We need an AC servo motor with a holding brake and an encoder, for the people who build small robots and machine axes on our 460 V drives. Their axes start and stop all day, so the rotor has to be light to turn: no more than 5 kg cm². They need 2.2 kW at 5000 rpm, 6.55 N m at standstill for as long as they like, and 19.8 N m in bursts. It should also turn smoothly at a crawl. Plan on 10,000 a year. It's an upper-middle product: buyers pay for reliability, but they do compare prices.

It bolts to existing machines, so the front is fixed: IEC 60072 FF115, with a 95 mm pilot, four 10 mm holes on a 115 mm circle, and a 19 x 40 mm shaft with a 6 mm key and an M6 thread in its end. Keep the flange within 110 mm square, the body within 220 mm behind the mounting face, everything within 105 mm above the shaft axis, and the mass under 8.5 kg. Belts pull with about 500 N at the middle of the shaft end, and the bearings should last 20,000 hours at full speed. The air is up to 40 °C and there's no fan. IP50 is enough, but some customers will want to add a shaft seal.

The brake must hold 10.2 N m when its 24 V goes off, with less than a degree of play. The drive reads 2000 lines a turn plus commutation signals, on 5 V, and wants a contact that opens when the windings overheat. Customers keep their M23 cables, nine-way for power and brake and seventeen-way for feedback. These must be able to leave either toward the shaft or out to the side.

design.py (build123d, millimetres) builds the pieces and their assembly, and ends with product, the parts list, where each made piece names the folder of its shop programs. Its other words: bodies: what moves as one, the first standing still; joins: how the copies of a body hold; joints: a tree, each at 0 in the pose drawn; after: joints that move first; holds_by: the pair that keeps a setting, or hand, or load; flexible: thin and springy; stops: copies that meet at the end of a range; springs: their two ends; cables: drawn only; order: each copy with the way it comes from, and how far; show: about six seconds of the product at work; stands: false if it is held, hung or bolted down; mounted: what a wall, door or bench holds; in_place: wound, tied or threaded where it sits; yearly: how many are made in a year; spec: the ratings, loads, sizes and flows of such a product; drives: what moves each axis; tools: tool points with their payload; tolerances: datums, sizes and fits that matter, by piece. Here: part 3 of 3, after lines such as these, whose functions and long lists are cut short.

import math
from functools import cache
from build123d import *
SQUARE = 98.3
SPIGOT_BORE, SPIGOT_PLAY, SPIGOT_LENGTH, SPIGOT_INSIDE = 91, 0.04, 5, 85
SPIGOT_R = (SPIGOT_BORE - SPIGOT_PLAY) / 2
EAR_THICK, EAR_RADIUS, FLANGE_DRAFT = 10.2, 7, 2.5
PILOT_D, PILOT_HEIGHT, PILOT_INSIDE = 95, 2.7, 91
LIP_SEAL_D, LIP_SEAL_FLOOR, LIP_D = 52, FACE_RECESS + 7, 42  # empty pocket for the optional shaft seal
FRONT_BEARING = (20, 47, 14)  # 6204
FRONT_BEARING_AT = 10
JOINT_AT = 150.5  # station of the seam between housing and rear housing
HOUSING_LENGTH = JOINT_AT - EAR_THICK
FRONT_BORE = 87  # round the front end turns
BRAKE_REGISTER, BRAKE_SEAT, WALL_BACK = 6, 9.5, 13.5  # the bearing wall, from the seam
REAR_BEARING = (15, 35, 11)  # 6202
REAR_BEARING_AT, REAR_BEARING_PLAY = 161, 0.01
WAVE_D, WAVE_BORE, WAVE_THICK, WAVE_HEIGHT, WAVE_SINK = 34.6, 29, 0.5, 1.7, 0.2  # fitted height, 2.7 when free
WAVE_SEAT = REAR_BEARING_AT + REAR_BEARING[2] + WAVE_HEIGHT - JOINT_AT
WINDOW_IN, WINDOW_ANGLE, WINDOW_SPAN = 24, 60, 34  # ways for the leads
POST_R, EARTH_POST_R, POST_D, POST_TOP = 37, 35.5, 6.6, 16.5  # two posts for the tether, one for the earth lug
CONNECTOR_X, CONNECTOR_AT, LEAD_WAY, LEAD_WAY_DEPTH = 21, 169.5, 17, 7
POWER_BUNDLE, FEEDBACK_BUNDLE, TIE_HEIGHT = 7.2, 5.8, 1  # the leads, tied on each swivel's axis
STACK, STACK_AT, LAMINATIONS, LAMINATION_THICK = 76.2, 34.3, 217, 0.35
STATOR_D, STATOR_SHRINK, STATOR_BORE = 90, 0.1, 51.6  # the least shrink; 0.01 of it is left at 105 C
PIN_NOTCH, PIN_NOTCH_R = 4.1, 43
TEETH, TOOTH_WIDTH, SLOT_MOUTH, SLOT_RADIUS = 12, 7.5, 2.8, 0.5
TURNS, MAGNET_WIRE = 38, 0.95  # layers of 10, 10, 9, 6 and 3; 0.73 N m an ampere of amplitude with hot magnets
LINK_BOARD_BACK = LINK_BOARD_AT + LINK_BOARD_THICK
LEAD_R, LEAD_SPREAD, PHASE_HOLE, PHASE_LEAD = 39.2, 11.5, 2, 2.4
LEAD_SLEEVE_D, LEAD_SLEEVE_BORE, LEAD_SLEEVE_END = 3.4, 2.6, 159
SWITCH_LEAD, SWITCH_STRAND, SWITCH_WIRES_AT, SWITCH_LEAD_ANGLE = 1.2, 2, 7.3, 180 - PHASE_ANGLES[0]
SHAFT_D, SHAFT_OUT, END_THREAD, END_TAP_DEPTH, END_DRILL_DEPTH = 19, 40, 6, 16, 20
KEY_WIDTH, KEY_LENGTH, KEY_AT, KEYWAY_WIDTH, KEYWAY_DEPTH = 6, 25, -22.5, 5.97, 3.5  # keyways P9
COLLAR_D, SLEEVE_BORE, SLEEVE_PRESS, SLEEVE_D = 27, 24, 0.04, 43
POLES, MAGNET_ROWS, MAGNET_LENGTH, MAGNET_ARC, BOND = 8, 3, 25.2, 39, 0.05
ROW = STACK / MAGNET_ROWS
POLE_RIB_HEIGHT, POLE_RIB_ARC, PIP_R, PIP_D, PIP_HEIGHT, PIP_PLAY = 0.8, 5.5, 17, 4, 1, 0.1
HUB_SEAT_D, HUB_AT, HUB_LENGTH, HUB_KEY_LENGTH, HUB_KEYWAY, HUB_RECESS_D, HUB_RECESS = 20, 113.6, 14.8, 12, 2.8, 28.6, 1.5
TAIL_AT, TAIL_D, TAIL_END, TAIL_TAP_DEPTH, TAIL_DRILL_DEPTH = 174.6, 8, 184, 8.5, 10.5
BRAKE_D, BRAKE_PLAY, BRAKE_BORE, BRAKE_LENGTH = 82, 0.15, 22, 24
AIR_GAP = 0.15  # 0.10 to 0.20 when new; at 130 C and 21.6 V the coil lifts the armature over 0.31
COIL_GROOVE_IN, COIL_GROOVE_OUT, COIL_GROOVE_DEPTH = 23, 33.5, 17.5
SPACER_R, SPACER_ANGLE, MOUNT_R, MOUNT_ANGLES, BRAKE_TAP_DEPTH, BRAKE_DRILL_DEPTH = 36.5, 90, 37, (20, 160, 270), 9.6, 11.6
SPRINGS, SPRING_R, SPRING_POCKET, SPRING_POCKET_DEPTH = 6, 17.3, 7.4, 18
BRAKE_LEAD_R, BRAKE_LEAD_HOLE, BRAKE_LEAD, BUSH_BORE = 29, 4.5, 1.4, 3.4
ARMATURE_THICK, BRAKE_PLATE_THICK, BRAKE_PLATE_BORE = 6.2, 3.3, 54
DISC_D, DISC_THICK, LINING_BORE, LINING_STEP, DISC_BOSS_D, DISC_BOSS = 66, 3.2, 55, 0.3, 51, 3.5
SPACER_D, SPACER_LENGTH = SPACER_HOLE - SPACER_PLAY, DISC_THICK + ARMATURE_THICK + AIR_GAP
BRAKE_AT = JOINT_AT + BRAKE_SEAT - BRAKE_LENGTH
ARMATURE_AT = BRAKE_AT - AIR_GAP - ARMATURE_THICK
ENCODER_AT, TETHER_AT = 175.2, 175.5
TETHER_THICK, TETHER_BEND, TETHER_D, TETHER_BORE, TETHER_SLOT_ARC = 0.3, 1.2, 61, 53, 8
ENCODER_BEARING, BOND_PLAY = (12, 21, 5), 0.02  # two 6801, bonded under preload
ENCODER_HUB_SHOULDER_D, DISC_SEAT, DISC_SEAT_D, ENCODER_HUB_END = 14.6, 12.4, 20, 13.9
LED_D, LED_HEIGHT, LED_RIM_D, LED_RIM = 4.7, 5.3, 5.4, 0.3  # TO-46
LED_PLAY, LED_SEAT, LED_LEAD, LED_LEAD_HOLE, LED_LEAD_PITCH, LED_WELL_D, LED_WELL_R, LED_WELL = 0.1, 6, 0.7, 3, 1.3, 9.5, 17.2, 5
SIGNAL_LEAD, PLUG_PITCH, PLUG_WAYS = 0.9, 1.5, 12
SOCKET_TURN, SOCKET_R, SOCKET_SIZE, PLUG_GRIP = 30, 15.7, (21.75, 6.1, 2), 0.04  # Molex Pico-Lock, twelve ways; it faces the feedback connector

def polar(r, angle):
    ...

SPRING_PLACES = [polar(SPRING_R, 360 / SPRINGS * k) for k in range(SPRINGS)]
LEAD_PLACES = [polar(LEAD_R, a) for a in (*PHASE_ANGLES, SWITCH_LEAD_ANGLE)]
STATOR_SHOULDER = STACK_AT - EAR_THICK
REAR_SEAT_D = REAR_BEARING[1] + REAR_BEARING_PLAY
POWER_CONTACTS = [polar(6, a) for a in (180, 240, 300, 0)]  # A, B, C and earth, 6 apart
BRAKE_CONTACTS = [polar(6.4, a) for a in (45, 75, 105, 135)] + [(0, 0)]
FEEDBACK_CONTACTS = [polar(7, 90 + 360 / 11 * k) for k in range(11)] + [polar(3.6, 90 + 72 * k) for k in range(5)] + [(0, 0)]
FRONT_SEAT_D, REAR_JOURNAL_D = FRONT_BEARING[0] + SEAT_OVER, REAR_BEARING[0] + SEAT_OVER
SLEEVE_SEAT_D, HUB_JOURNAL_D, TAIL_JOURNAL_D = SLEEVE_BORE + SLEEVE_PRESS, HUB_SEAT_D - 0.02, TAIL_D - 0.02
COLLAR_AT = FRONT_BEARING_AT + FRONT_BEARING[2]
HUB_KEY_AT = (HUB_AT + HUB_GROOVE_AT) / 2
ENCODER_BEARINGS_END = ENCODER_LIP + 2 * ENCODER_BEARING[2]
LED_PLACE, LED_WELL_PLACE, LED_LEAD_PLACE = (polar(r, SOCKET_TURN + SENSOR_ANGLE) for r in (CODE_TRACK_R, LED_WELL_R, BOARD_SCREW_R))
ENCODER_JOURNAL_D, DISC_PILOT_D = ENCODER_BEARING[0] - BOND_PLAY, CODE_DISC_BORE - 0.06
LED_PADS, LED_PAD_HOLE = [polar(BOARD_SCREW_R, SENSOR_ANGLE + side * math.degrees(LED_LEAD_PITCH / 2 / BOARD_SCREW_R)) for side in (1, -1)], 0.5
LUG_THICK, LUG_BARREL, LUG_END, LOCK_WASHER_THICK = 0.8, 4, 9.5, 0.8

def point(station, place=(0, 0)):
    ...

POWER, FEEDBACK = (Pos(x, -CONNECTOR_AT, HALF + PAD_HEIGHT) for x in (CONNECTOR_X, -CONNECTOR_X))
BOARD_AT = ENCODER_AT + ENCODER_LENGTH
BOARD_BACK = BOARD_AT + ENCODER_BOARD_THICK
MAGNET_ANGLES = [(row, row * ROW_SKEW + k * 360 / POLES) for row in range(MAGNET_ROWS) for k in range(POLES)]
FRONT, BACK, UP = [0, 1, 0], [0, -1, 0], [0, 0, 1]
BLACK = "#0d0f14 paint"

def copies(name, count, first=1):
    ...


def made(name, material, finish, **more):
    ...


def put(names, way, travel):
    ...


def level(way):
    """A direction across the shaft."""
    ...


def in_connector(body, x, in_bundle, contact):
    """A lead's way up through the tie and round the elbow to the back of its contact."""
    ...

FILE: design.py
def from_plug(across):
    """A lead's way out of the encoder's plug and forward, under the feedback connector."""
    def place(r):
        return r * PLUG_WAY[0] + across * PLUG_WAY[1], r * PLUG_WAY[1] - across * PLUG_WAY[0]
    return [["frame", point(BOARD_BACK + SOCKET_SIZE[2] / 2, place(SOCKET_R + SOCKET_SIZE[1] / 2 + 2)), level(PLUG_WAY)], ["frame", point(TAIL_END - 1.5, place(TETHER_D / 2 + 2)), FRONT]]


def backward(start, end, place):
    """A lead's straight way back along the motor, between two stations."""
    return [["frame", point(start, place), BACK], ["frame", point(end, place), BACK]]


def from_led(pad):
    """A lead's way out of the encoder's lamp, round in the well and back to its pad on the board."""
    x, y = polar(1, SOCKET_TURN)
    end = (pad[0] * x - pad[1] * y, pad[0] * y + pad[1] * x)
    start = [v + led - hole for v, led, hole in zip(end, LED_PLACE, LED_LEAD_PLACE)]
    return [["frame", point(ENCODER_AT + LED_SEAT - LED_RIM, start), FRONT], *backward(ENCODER_AT + LED_WELL, BOARD_AT, end)]


RECEPTACLE = "M23 right-angle rotatable receptacle: power 9 poles, 630 V 20 A; feedback 17 poles"
SLEEVES, MAGNETS = copies("Rotor sleeve", MAGNET_ROWS), copies("Rotor magnet", POLES * MAGNET_ROWS)
ROTOR = ["Shaft-1", "Shaft key-1", *SLEEVES, *copies("Balance ring", 2), *MAGNETS, "Rotor wrap-1", "Front bearing inner ring-1", "Front circlip-1", "Rear bearing inner ring-1", "Rear circlip-1",
         "Hub key-1", "Brake hub-1", "Hub circlip-1", "Brake friction disc-1", "Encoder hub-1", *copies("Encoder bearing inner ring", 2), "Encoder code disc-1", "Encoder centre screw, thread lock-1"]
POWER_ELBOW = ["Connector elbow-1", "Connector nose-1", "Power insert-1", *copies("Power contact", len(POWER_CONTACTS)), *copies("Signal contact", len(BRAKE_CONTACTS))]
FEEDBACK_ELBOW = ["Connector elbow-2", "Connector nose-2", "Feedback insert-1", "Feedback seal-1", *copies("Signal contact", len(FEEDBACK_CONTACTS), len(BRAKE_CONTACTS) + 1)]
STACKED, COILS, LINERS, WEDGES = copies("Stator lamination", LAMINATIONS), copies("Stator coil", TEETH), copies("Slot liner", TEETH), copies("Slot wedge", TEETH)
BRAKE_LEADS = [polar(BRAKE_LEAD_R, WINDOW_ANGLE + side * 2) for side in (-1, 1)]
SWITCH_LEADS = [polar(LEAD_R, SWITCH_LEAD_ANGLE + side * math.degrees(SWITCH_LEAD / 2 / LEAD_R)) for side in (-1, 1)]
PLUG_WAY = polar(1, 90 + SOCKET_TURN)
PLUG_TO_CONTACT = (3, 4, 1, 2, 9, 10, 5, 6, 15, 16, 17)  # B, A, supply, Z, S1 to S3
POWER_PACK = [polar(1.8, angle) for angle in (-45, 45, -135, 135)]  # the four thick leads in their bundle

product = {
    "name": "Low-inertia AC servo motor with brake and encoder, flange 115",
    "yearly": 10000,
    "pieces": {
        **made("Housing", "aluminium 6063-T6", BLACK),
        **made("Front flange", "aluminium A380", BLACK),
        **made("Rear housing", "aluminium A380", BLACK),
        **made("Encoder cover", "steel DC01", BLACK),
        **made("Cover gasket", "rubber NBR", "black rubber"),
        **made("Warning label", "PET", "white plastic"),
        **made("Nameplate", "PET", "light grey plastic"),
        **made("Stator lamination", "electrical steel M270-35A", "grey steel"),
        **made("End insulator", "PPS-GF40", "brown plastic"),
        **made("Winding board", "FR4", "green plastic"),
        **made("Shaft", "steel C45", "bright steel"),
        **made("Rotor sleeve", "sintered steel", "grey steel"),
        **made("Balance ring", "brass C260", "brass"),
        **made("Bearing plate", "structural steel S355", "zinc steel"),
        **made("Brake hub", "sintered steel", "grey steel"),
        **made("Brake body", "sintered steel", "blackened steel"),  # carbon-free soft-magnetic iron powder
        **made("Brake spring", "spring steel", "bright steel"),
        **made("Brake armature", "mild steel S235", "blackened steel"),
        **made("Brake plate", "mild steel S235", "blackened steel"),
        **made("Brake spacer", "free-cutting steel 11SMnPb30", "bright steel"),
        **made("Brake friction disc", "bakelite", "brown plastic"),  # phenolic friction compound
        **made("Encoder body", "aluminium 6061-T6", "aluminium"),
        **made("Encoder hub", "stainless steel 303", "stainless steel"),
        **made("Encoder board", "FR4", "green plastic"),
        **made("Encoder can", "steel DC01", "nickel"),
        **made("Encoder tether", "stainless spring steel 301", "stainless steel", flexible=True),
        "Slot liner": {"bought": "aramid paper slot liner 0.25 mm, class H", "material": "aramid paper", "finish": "cream plastic", "grams": 0.7, "flexible": True},
        "Slot wedge": {"bought": "aramid paper slot wedge and phase separator, 0.25 mm folded double, class H", "material": "aramid paper", "finish": "cream plastic", "grams": 0.7, "flexible": True},
        "Stator coil": {"bought": f"enamelled copper winding wire {MAGNET_WIRE} mm, class H, inverter grade, {TURNS} turns", "material": "copper", "finish": "copper", "grams": 47},
        "Thermal switch": {"bought": "triplet of sleeved bimetal thermal switches in series, normally closed, 140 C", "material": "steel", "finish": "white plastic", "grams": 2},
        "Lead sleeve": {"bought": "silicone-coated glass sleeving 2.6 x 0.4, class H", "material": "glass fibre", "finish": "white plastic", "grams": 0.2, "flexible": True},
        "Front potting": {"bought": "heat-conducting epoxy resin, class H, front pour", "material": "epoxy resin", "finish": "dark grey plastic", "grams": 23},
        "Rear potting": {"bought": "heat-conducting epoxy resin, class H, rear pour", "material": "epoxy resin", "finish": "dark grey plastic", "grams": 38},
        "Rotor magnet": {"bought": "NdFeB arc magnet N42UH, 50 x 43.1 x 25.2", "material": "neodymium magnet", "finish": "nickel", "grams": 10.3},  # magnetised once the rotor is wrapped
        "Rotor wrap": {"bought": "aramid roving in epoxy, wound band", "material": "aramid fibre", "finish": "#c9b04a plastic", "grams": 5, "flexible": True},  # limp as it is wound, stiff once cured
        "Brake coil": {"bought": "potted brake coil 24 V DC 15 W for a 10.2 N m holding brake", "material": "copper", "finish": "copper", "grams": 167},  # wound to order: 1070 turns of 0.335 mm
        "Encoder code disc": {"bought": "glass encoder code disc 33.2 x 13, 2000 lines, index and 8-pole commutation tracks", "material": "glass", "finish": "chrome", "grams": 1.8},
        "Encoder LED": {"bought": "infrared encoder LED iC-TL85, TO-46 with lens, 850 nm, 50 mA, 125 C", "material": "steel", "finish": "gold", "grams": 0.3},
        "Encoder socket": {"bought": "Molex Pico-Lock socket 504050-1291, 150 C", "material": "PA6", "finish": "black plastic", "grams": 0.4},
        "Encoder plug": {"bought": "Molex Pico-Lock keyed latching plug 504051-1201, 150 C", "material": "PA6", "finish": "black plastic", "grams": 0.3},
        "Encoder cap": {"bought": "silicone blanking plug for a 12.5 mm hole", "material": "silicone", "finish": "black rubber", "grams": 0.4},
        "Connector base": {"bought": RECEPTACLE, "material": "zinc", "finish": BLACK, "grams": 25},
        "Connector elbow": {"bought": RECEPTACLE, "material": "zinc", "finish": BLACK, "grams": 80},
        "Connector nose": {"bought": RECEPTACLE, "material": "brass", "finish": "bright zinc steel", "grams": 15},
        "Power insert": {"bought": RECEPTACLE, "material": "PBT", "finish": "dark red plastic", "grams": 7},
        "Feedback insert": {"bought": RECEPTACLE, "material": "PBT", "finish": "light grey plastic", "grams": 5},
        "Feedback seal": {"bought": RECEPTACLE, "material": "rubber FKM", "finish": "green rubber", "grams": 0.3},
        "Power contact": {"bought": RECEPTACLE, "material": "brass", "finish": "gold", "grams": 0.6},

        "Signal contact": {"bought": RECEPTACLE, "material": "brass", "finish": "gold", "grams": 0.15},
        # Both main bearings: sealed on both sides, clearance C3, polyurea grease for 160 C
        "Front bearing inner ring": {"bought": "BEARING 6204"},
        "Front bearing outer ring": {"bought": "BEARING 6204"},
        "Rear bearing inner ring": {"bought": "BEARING 6202"},
        "Rear bearing outer ring": {"bought": "BEARING 6202"},
        "Encoder bearing inner ring": {"bought": "BEARING 6801"},
        "Encoder bearing outer ring": {"bought": "BEARING 6801"},
        "Wave spring": {"bought": "wave spring washer for bearing 6202, 34.6 x 29 x 0.5, free height 2.7, 90 N at 1.7", "material": "spring steel", "finish": "bright steel", "grams": 1.1, "flexible": True},
        "Front circlip": {"bought": "shaft circlip DIN 471 20 x 1.2, groove 19 x 1.3", "material": "spring steel", "finish": "blackened spring steel", "grams": 1.3},
        "Hub circlip": {"bought": "shaft circlip DIN 471 20 x 1.2, groove 19 x 1.3", "material": "spring steel", "finish": "blackened spring steel", "grams": 1.3},
        "Rear circlip": {"bought": "shaft circlip DIN 471 15 x 1, groove 14.3 x 1.1", "material": "spring steel", "finish": "blackened spring steel", "grams": 0.7},
        "Shaft key": {"bought": "parallel key DIN6885 A 6 x 6 x 25, steel C45", "material": "steel C45", "finish": "bright steel", "grams": 6.7},
        "Hub key": {"bought": "parallel key DIN6885 A 6 x 6 x 12, steel C45", "material": "steel C45", "finish": "bright steel", "grams": 3},
        "Stator pin": {"bought": "ISO2338 4x6"},
        "Brake pin": {"bought": "ISO2338 4x6"},
        "Earth lug": {"bought": "bare crimp ring terminal M3, 1.5-2.5 mm2", "material": "copper, tinned", "finish": "tin", "grams": 0.6},
        "Earth washer": {"bought": "spring lock washer M3, DIN 127 B, 3.1 x 6.2 x 0.8", "material": "spring steel", "finish": "zinc steel", "grams": 0.14},
        "Brake lead bush": {"bought": "silicone grommet bush for a 4.5 mm hole", "material": "silicone", "finish": "black rubber", "grams": 0.1},
        "Lead way bush": {"bought": "silicone grommet bush for a 17 mm hole", "material": "silicone", "finish": "black rubber", "grams": 0.25},
        "Power lead tie": {"bought": "heat-stabilised cable tie 2.5 x 100", "material": "PA6", "finish": "cream plastic", "grams": 0.15, "flexible": True},
        "Feedback lead tie": {"bought": "heat-stabilised cable tie 2.5 x 60", "material": "PA6", "finish": "cream plastic", "grams": 0.15, "flexible": True},
        "Body O-ring": {"bought": "ORING 88x1.5", "material": "rubber NBR"},
        "Rear bearing O-ring": {"bought": "ORING 35x1.5", "material": "rubber FKM"},
        "Connector O-ring": {"bought": "ORING 20x1.5", "material": "rubber NBR"},
        "Flange screw, thread lock": {"bought": "ISO4762 M4x12", "finish": "blackened steel"},
        "Rear housing screw, thread lock": {"bought": "ISO4762 M4x12", "finish": "blackened steel"},
        "Brake mounting screw, thread lock": {"bought": "ISO4762 M4x12"},
        "Brake plate screw, thread lock": {"bought": "ISO10642 M3x20"},
        "Bearing plate screw, thread lock": {"bought": "ISO10642 M3x8"},
        "Cover screw, thread lock": {"bought": "ISO7045 M3x8", "finish": "blackened steel"},
        "Connector screw, thread lock": {"bought": "ISO7045 M3x8", "finish": "blackened steel"},
        "Earth screw": {"bought": "ISO7045 M3x6"},
        "Phasing screw, thread lock": {"bought": "ISO7045 M3x6"},
        "Tether screw, thread lock": {"bought": "ISO7045 M2x4"},
        "Encoder board screw, thread lock": {"bought": "ISO7045 M2x4"},
        "Encoder centre screw, thread lock": {"bought": "ISO4762 M3x10"},
    },
    "bodies": {"frame": ["Housing-1"], "rotor": ROTOR, "armature": ["Brake armature-1"], "power elbow": POWER_ELBOW, "feedback elbow": FEEDBACK_ELBOW},
    "joins": [
        *[[a, b, "glue"] for a, b in zip(STACKED, STACKED[1:])],  # self-bonding varnish, baked
        *[[sheet, "Housing-1", "press"] for sheet in STACKED],  # shrunk in, with the housing at 180 C
        *[[pin, "Housing-1", "press"] for pin in copies("Stator pin", 2)], ["Brake pin-1", "Brake body-1", "press"],
        # Insulators, liners and wedges are held by pegs and the winding until the resin bonds them
        ["End insulator-1", STACKED[0], "glue"], ["End insulator-2", STACKED[-1], "glue"],
        *[[liner, "End insulator-2", "glue"] for liner in LINERS], *[[wedge, liner, "glue"] for wedge, liner in zip(WEDGES, LINERS)],
        *[[coil, "Winding board-1", "solder"] for coil in COILS],
        *[[potting, other, "glue"] for potting in ("Front potting-1", "Rear potting-1") for other in ("Housing-1", *COILS)],
        ["Front potting-1", "End insulator-1", "glue"], ["Rear potting-1", "End insulator-2", "glue"], ["Rear potting-1", "Winding board-1", "glue"], ["Rear potting-1", "Thermal switch-1", "glue"],
        *[["Rear potting-1", sleeve, "glue"] for sleeve in copies("Lead sleeve", len(LEAD_PLACES))],
        *[[piece, "Shaft-1", "press"] for piece in (*SLEEVES, *copies("Balance ring", 2))],  # shrunk on at 280 C
        *[[magnet_copy, SLEEVES[row], "glue"] for magnet_copy, (row, _) in zip(MAGNETS, MAGNET_ANGLES)],
        *[["Rotor wrap-1", magnet_copy, "glue"] for magnet_copy in MAGNETS],
        ["Front bearing inner ring-1", "Shaft-1", "press"], ["Rear bearing inner ring-1", "Shaft-1", "press"],
        ["Shaft key-1", "Shaft-1", "press"], ["Hub key-1", "Shaft-1", "press"],
        *[[clip, "Shaft-1", "snap"] for clip in ("Front circlip-1", "Hub circlip-1", "Rear circlip-1")],
        ["Brake coil-1", "Brake body-1", "glue"], ["Brake lead bush-1", "Brake body-1", "glue"],  # by the resin that holds the coil
        *[[bush, "Rear housing-1", "press"] for bush in copies("Lead way bush", 2)],
        *[[race, "Encoder hub-1", "glue"] for race in copies("Encoder bearing inner ring", 2)],
        *[[race, "Encoder body-1", "glue"] for race in copies("Encoder bearing outer ring", 2)],
        ["Encoder code disc-1", "Encoder hub-1", "glue"], ["Encoder can-1", "Encoder body-1", "glue"], ["Encoder LED-1", "Encoder body-1", "glue"], ["Encoder cap-1", "Encoder board-1", "press"],
        ["Encoder socket-1", "Encoder board-1", "solder"], ["Encoder plug-1", "Encoder socket-1", "press"],
        ["Warning label-1", "Housing-1", "glue"], ["Nameplate-1", "Housing-1", "glue"],
    ],
    "joints": [
        {"name": "shaft", "type": "hinge", "on": "frame", "moves": "rotor", "at": point(0), "axis": FRONT, "after": {"brake release": AIR_GAP}},
        {"name": "brake release", "type": "slide", "on": "frame", "moves": "armature", "at": point(ARMATURE_AT), "axis": BACK, "range": [0, AIR_GAP]},  # the brake coil pulls, the springs return
        {"name": "power swivel", "type": "hinge", "on": "frame", "moves": "power elbow", "at": list(POWER.position), "axis": UP, "range": [-180, 0], "holds_by": ["Connector base-1", "Connector elbow-1"]},
        {"name": "feedback swivel", "type": "hinge", "on": "frame", "moves": "feedback elbow", "at": list(FEEDBACK.position), "axis": UP, "range": [0, 180], "holds_by": ["Connector base-2", "Connector elbow-2"]},
    ],
    "stops": [{"joint": "brake release", "at": 0, "between": ["Brake armature-1", "Brake friction disc-1"]}, {"joint": "brake release", "at": AIR_GAP, "between": ["Brake armature-1", "Brake body-1"]}],
    "springs": [{"copy": copy, "from": ["armature", point(BRAKE_AT - AIR_GAP, p)], "to": ["frame", point(BRAKE_AT + SPRING_POCKET_DEPTH, p)]} for copy, p in zip(copies("Brake spring", SPRINGS), SPRING_PLACES)],
    "drives": [{"joint": "shaft", "by": [STACKED[LAMINATIONS // 2], "Rotor sleeve-2"], "rated": 6.55, "peak": 19.8, "speed": 30000, "brake": True}],
    "tools": [{"on": "Shaft-1", "at": point(-SHAFT_OUT / 2), "payload_kg": 50}],
    # Supply rails, all from the drive in its cabinet:
    #   460 V three-phase, 9.2 A lasting and 31 A peak: power contacts A, B, C, 1.5 mm2 leads, winding board, twelve coils in star. Contact D: earth lug.
    #     The drive holds the fuses and limits the current. The other shell pieces are earthed through bare spigots and screw seats.
    #   24 V DC, 0.64 A, from the machine's brake relay: contacts F and G, two leads, brake coil.
    #   5 V DC, 0.15 A: feedback contacts 9 and 10, two leads, encoder board. Signals A, B, Z return on 1 to 6, commutation on 15 to 17. The board feeds the encoder's lamp by two leads.
    #   Thermal switches: two leads, feedback contacts 13 and 14, the drive's overheat input. The machine's stop circuit cuts the drive and drops the brake.
    "cables": [
        *[{"d": PHASE_LEAD, "finish": colour, "through": [*backward(LINK_BOARD_BACK, LEAD_SLEEVE_END, start), *in_connector("power elbow", CONNECTOR_X, place, contact)]}
          for colour, start, place, contact in zip(("brown plastic", "black plastic", "blue plastic"), LEAD_PLACES, POWER_PACK, POWER_CONTACTS)],
        {"d": PHASE_LEAD, "finish": "green plastic", "through": [["frame", point(JOINT_AT + POST_TOP + LUG_BARREL / 2, (LUG_END, EARTH_POST_R)), [1, 0, 0]], *in_connector("power elbow", CONNECTOR_X, POWER_PACK[3], POWER_CONTACTS[3])]},
        *[{"d": BRAKE_LEAD, "finish": colour, "through": [*backward(BRAKE_AT + COIL_GROOVE_DEPTH, JOINT_AT + WALL_BACK - 2, place), *in_connector("power elbow", CONNECTOR_X, (side * (POWER_BUNDLE - BRAKE_LEAD) / 2, 0), contact)]}
          for colour, place, side, contact in zip(("red plastic", "black plastic"), BRAKE_LEADS, (1, -1), BRAKE_CONTACTS[3::-3])],
        *[{"d": SWITCH_LEAD, "finish": "white plastic", "through": [*backward(LINK_BOARD_BACK, LEAD_SLEEVE_END, place), *in_connector("feedback elbow", -CONNECTOR_X, (side * SWITCH_LEAD / 2, 0), contact)]}
          for place, side, contact in zip(SWITCH_LEADS, (1, -1), FEEDBACK_CONTACTS[12:14])],
        *[{"d": SIGNAL_LEAD, "finish": {9: "red plastic", 10: "black plastic"}.get(number, "grey plastic"),
           "through": [*from_plug(((PLUG_WAYS - 1) / 2 - way) * PLUG_PITCH), *in_connector("feedback elbow", -CONNECTOR_X, polar(2.2, way * 360 / len(PLUG_TO_CONTACT)), FEEDBACK_CONTACTS[number - 1])]}
          for way, number in enumerate(PLUG_TO_CONTACT)],
        *[{"d": LED_LEAD, "finish": colour, "through": from_led(pad)} for colour, pad in zip(("black plastic", "red plastic"), LED_PADS)],
    ],
    "order": [
        put("Housing-1", UP, 100), put(copies("Stator pin", 2), [-1, 0, 0], 10),
        {"group": "stator", "steps": [
            *[put(sheet, BACK, 5) for sheet in STACKED],
            put("End insulator-1", FRONT, 10), put("End insulator-2", BACK, 10), put(LINERS, BACK, 90),
            {"put": COILS, "in_place": "wound"}, put(WEDGES, BACK, 95),
            put("Thermal switch-1", BACK, 10), put("Winding board-1", BACK, 10), put(copies("Lead sleeve", len(LEAD_PLACES)), BACK, 10)]},
        put("@stator", BACK, 130),
        {"put": ["Front potting-1", "Rear potting-1"], "in_place": "poured"},
        {"group": "flange", "steps": [
            put("Front flange-1", UP, 100), put(["Front bearing inner ring-1", "Front bearing outer ring-1"], BACK, 20), put("Bearing plate-1", BACK, 10),
            put(copies("Bearing plate screw, thread lock", 4), BACK, 15), put("Body O-ring-1", BACK, 20)]},
        put("@flange", FRONT, 25),
        put(copies("Flange screw, thread lock", 8), FRONT, 25),
        {"group": "rotor", "steps": [
            put("Shaft-1", UP, 30), *[put(piece, BACK, 155) for piece in ("Balance ring-1", *SLEEVES, "Balance ring-2")],
            *[put(magnet_copy, level(polar(1, angle)), 10) for magnet_copy, (_, angle) in zip(MAGNETS, MAGNET_ANGLES)],
            {"put": ["Rotor wrap-1"], "in_place": "wound"},  # then magnetised, and balanced to G2.5 in both rings
            put("Hub key-1", UP, 10), put("Brake hub-1", BACK, 75), put("Hub circlip-1", BACK, 60),
            {"group": "brake", "steps": [
                put("Brake body-1", UP, 90), put("Brake pin-1", BACK, 10), put("Brake lead bush-1", BACK, 10), put("Brake coil-1", FRONT, 20), put(copies("Brake spring", SPRINGS), FRONT, 20), put("Brake armature-1", FRONT, 10),
                put(copies("Brake spacer", 3), FRONT, 15), put("Brake friction disc-1", FRONT, 10), put("Brake plate-1", FRONT, 10), put(copies("Brake plate screw, thread lock", 3), FRONT, 25)]},
            put("@brake", BACK, 70),  # with its coil fed, so that the disc finds the hub
            put(["Rear bearing inner ring-1", "Rear bearing outer ring-1"], BACK, 30), put("Rear circlip-1", BACK, 20),
            {"group": "rear", "steps": [put("Rear housing-1", UP, 100), put(copies("Lead way bush", 2), UP, 10), put("Wave spring-1", FRONT, 35), put("Rear bearing O-ring-1", FRONT, 25), put("Body O-ring-2", FRONT, 10)]},
            put("@rear", BACK, 45),  # over the brake's pin, while the brake can still be gripped
            put(copies("Brake mounting screw, thread lock", 3), BACK, 40)]},
        put("@rotor", BACK, 205),  # on a guide against the magnets' pull, drawn into the front bearing by the shaft's thread
        put(copies("Rear housing screw, thread lock", 4), BACK, 45),
        put("Front circlip-1", FRONT, 55),
        put("Earth lug-1", BACK, 25), put("Earth washer-1", BACK, 25), put("Earth screw-1", BACK, 30),
        {"group": "encoder", "steps": [
            put("Encoder body-1", UP, 50), put("Encoder LED-1", FRONT, 15),
            *[put([f"Encoder bearing inner ring-{k}", f"Encoder bearing outer ring-{k}"], BACK, 20) for k in (1, 2)],
            put("Encoder hub-1", BACK, 20), put("Encoder code disc-1", BACK, 10),
            {"group": "board", "steps": [put("Encoder board-1", UP, 50), put("Encoder socket-1", BACK, 10)]},
            put("@board", BACK, 10), put(copies("Encoder board screw, thread lock", 3), BACK, 10), put("Encoder can-1", BACK, 15),
            put("Encoder tether-1", FRONT, 15), put("Tether screw, thread lock-1", UP, 10), put("Tether screw, thread lock-2", [0, 0, -1], 10), put("Encoder plug-1", level(PLUG_WAY), 10)]},
        put("@encoder", BACK, 25),
        # Phasing: direct current locks the rotor, the pin key turns the hub to the edge of S1, and the tether's slots take up what is left
        put("Encoder centre screw, thread lock-1", BACK, 20), put(copies("Phasing screw, thread lock", 2), BACK, 35), put("Encoder cap-1", BACK, 10),
        {"put": ["Power lead tie-1", "Feedback lead tie-1"], "in_place": "tied"},
        # A receptacle comes in one piece, and its elbow is swung aside for each screw; here the elbow follows the screws
        put(copies("Connector O-ring", 2), UP, 10), put(copies("Connector base", 2), UP, 10), put(copies("Connector screw, thread lock", 8), UP, 20),
        put(POWER_ELBOW, UP, 20), put(FEEDBACK_ELBOW, UP, 20),
        put("Cover gasket-1", BACK, 15), put("Encoder cover-1", BACK, 15), put(copies("Cover screw, thread lock", 4), BACK, 20),
        put("Warning label-1", [1, 0, 0], 10), put("Nameplate-1", [-1, 0, 0], 10), put("Shaft key-1", UP, 10),
    ],
    "show": [
        {"move": {"power swivel": -90, "feedback swivel": 90}, "seconds": 1},
        {"move": {"power swivel": 0, "feedback swivel": 0}, "seconds": 1},
        {"move": {"brake release": AIR_GAP}, "seconds": 0.3},
        {"move": {"shaft": 1080}, "seconds": 2},
        {"move": {"shaft": 0}, "seconds": 1.5},
        {"move": {"brake release": 0}, "seconds": 0.3},
    ],
    # Front bearing to rear housing, the lengths add up to 0.25 at worst; each gap at the rear is 1 or more
    "tolerances": {
        "Front flange": {"general": "ISO 2768-mK", "datums": [[SPIGOT_BORE / 2 + 2, 0, EAR_THICK], [SPIGOT_R, 0, EAR_THICK + 1]], "features": [
            {"at": [SPIGOT_R, 0, EAR_THICK + 1], "size": "js6"},
            {"at": [PILOT_D / 2, 0, -1], "size": [-0.009, 0.013], "position": 0.04},  # j6
            {"at": [FRONT_BEARING[1] / 2, 0, FRONT_BEARING_AT + 7], "size": "H7", "position": 0.03, "ra": 1.6},
            {"at": [LIP_D / 2 + 1, 0, FRONT_BEARING_AT], "place": 0.05}]},
        "Rear housing": {"general": "ISO 2768-mK", "datums": [[SPIGOT_BORE / 2 + 2, 0, 0], [SPIGOT_R, 0, -1]], "features": [
            {"at": [SPIGOT_R, 0, -1], "size": "js6"},
            {"at": [REAR_SEAT_D / 2, 0, WAVE_SEAT - 4], "size": [-0.01, 0.006], "position": 0.02, "ra": 1.6},  # 35 H6
            {"at": [0, -BRAKE_D / 2, BRAKE_SEAT - 1], "size": "H8", "position": 0.05},
            {"at": [0, -BRAKE_LEAD_R, BRAKE_SEAT], "place": 0.05}, {"at": [WAVE_BORE / 2, 0, WAVE_SEAT], "place": 0.05}, {"at": [POST_R + 2.5, 0, POST_TOP], "place": 0.1}]},
        "Housing": {"general": "ISO 2768-mK", "datums": [[SPIGOT_BORE / 2 + 2, 0, HOUSING_LENGTH], [SPIGOT_BORE / 2, 0, HOUSING_LENGTH - 3]], "features": [
            {"at": [SPIGOT_BORE / 2, 0, HOUSING_LENGTH - 3], "size": "H6"}, {"at": [SPIGOT_BORE / 2, 0, 3], "size": "H6", "position": 0.04},
            {"at": [STATOR_D / 2, 0, STATOR_SHOULDER + STACK / 2], "size": [-0.035, 0], "position": 0.03},
            {"at": [SPIGOT_BORE / 2 + 2, 0, 0], "place": 0.05}, {"at": [(FRONT_BORE + STATOR_D) / 4, 0, STATOR_SHOULDER], "place": 0.1}]},
        "Stator lamination": {"general": "ISO 2768-fH", "datums": [[PIN_NOTCH_R, 0, 0], [(STATOR_D + STATOR_SHRINK) / 2, 0, LAMINATION_THICK / 2]], "features": [
            {"at": [(STATOR_D + STATOR_SHRINK) / 2, 0, LAMINATION_THICK / 2], "size": [0, 0.04]}]},
        "Shaft": {"general": "ISO 2768-mK", "datums": [[COLLAR_D / 2 - 1.5, 0, COLLAR_AT], [FRONT_SEAT_D / 2, 0, COLLAR_AT - 7]], "features": [
            {"at": [SHAFT_D / 2, 0, KEY_AT], "size": [-0.004, 0.009], "position": 0.02, "ra": 0.8},  # j6
            {"at": [FRONT_SEAT_D / 2, 0, COLLAR_AT - 7], "size": [-0.008, 0.005], "ra": 0.8},  # 20 k6
            {"at": [REAR_JOURNAL_D / 2, 0, REAR_BEARING_AT + 5], "size": [-0.009, 0.002], "position": 0.01, "ra": 0.8},  # 15 k6
            {"at": [SLEEVE_SEAT_D / 2, 0, STACK_AT + STACK / 2], "size": "js6", "position": 0.02},
            {"at": [HUB_JOURNAL_D / 2, 0, HUB_KEY_AT], "size": "js7"}, {"at": [TAIL_JOURNAL_D / 2, 0, TAIL_END - 4], "size": "js6", "position": 0.02},
            {"at": [HUB_SEAT_D / 2 + 1, 0, HUB_AT], "place": 0.1}, {"at": [REAR_BEARING[0] / 2 + 1, 0, REAR_BEARING_AT], "place": 0.1}, {"at": [TAIL_D / 2 - 1, 0, TAIL_END], "place": 0.1}]},
        "Rotor sleeve": {"general": "ISO 2768-fK", "datums": [[0, PIP_R, 0], [SLEEVE_BORE / 2, 0, ROW / 2]], "features": [{"at": [SLEEVE_BORE / 2, 0, ROW / 2], "size": "H7"}]},
        "Encoder hub": {"general": "ISO 2768-fK", "datums": [[TAIL_D / 2 - 1, 0, TAIL_END - ENCODER_AT], [TAIL_D / 2, 0, ENCODER_BEARING[2]]], "features": [
            {"at": [TAIL_D / 2, 0, ENCODER_BEARING[2]], "size": "H7"}, {"at": [ENCODER_JOURNAL_D / 2, 0, ENCODER_BEARING[2]], "size": "js6", "position": 0.02},
            {"at": [ENCODER_HUB_SHOULDER_D / 2 - 0.6, 0, ENCODER_BEARINGS_END], "place": 0.05}]},
        # Spacer, disc and armature set the brake's air gap
        "Brake spacer": {"general": "ISO 2768-fK", "datums": [[SPACER_D / 2 - 0.7, 0, 0]], "features": [{"at": [SPACER_D / 2 - 0.7, 0, SPACER_LENGTH], "place": 0.02}, {"at": [SPACER_D / 2, 0, SPACER_LENGTH / 2], "size": "js8"}]},
        "Brake friction disc": {"general": "ISO 2768-mK", "datums": [[DISC_D / 2 - 3, 0, DISC_THICK]], "features": [{"at": [DISC_D / 2 - 3, 0, 0], "place": 0.02}]},
        "Brake armature": {"general": "ISO 2768-mK", "datums": [[SPRING_R, 0, ARMATURE_THICK]], "features": [{"at": [SPRING_R, 0, 0], "place": 0.01}]},
        "Brake body": {"general": "ISO 2768-mK", "datums": [[0, -BRAKE_LEAD_R, BRAKE_LENGTH]], "features": [{"at": [MOUNT_R, 0, 0], "place": 0.05}]},
    },
    "stands": False,
    "mounted": ["Front flange-1"],
    "spec": {
        "size": [SQUARE, 238, 141], "grams": 7300,
        "volts": 460, "watts": 2200, "ip": 50, "rpm": 5000,  # watts at the shaft
        "celsius": [-20, 105], "ambient": 100,  # from storage to the rear housing at rated load in air of 40 C; the air round the encoder then
        "mates": [["Front flange-1", "PCD 115"]],
        "loads": [{"on": "Shaft-1", "newtons": 500, "way": [0, 0, -1], "at": point(-SHAFT_OUT / 2)}, {"joint": "shaft", "newton_metres": 19.8}],
    },
}
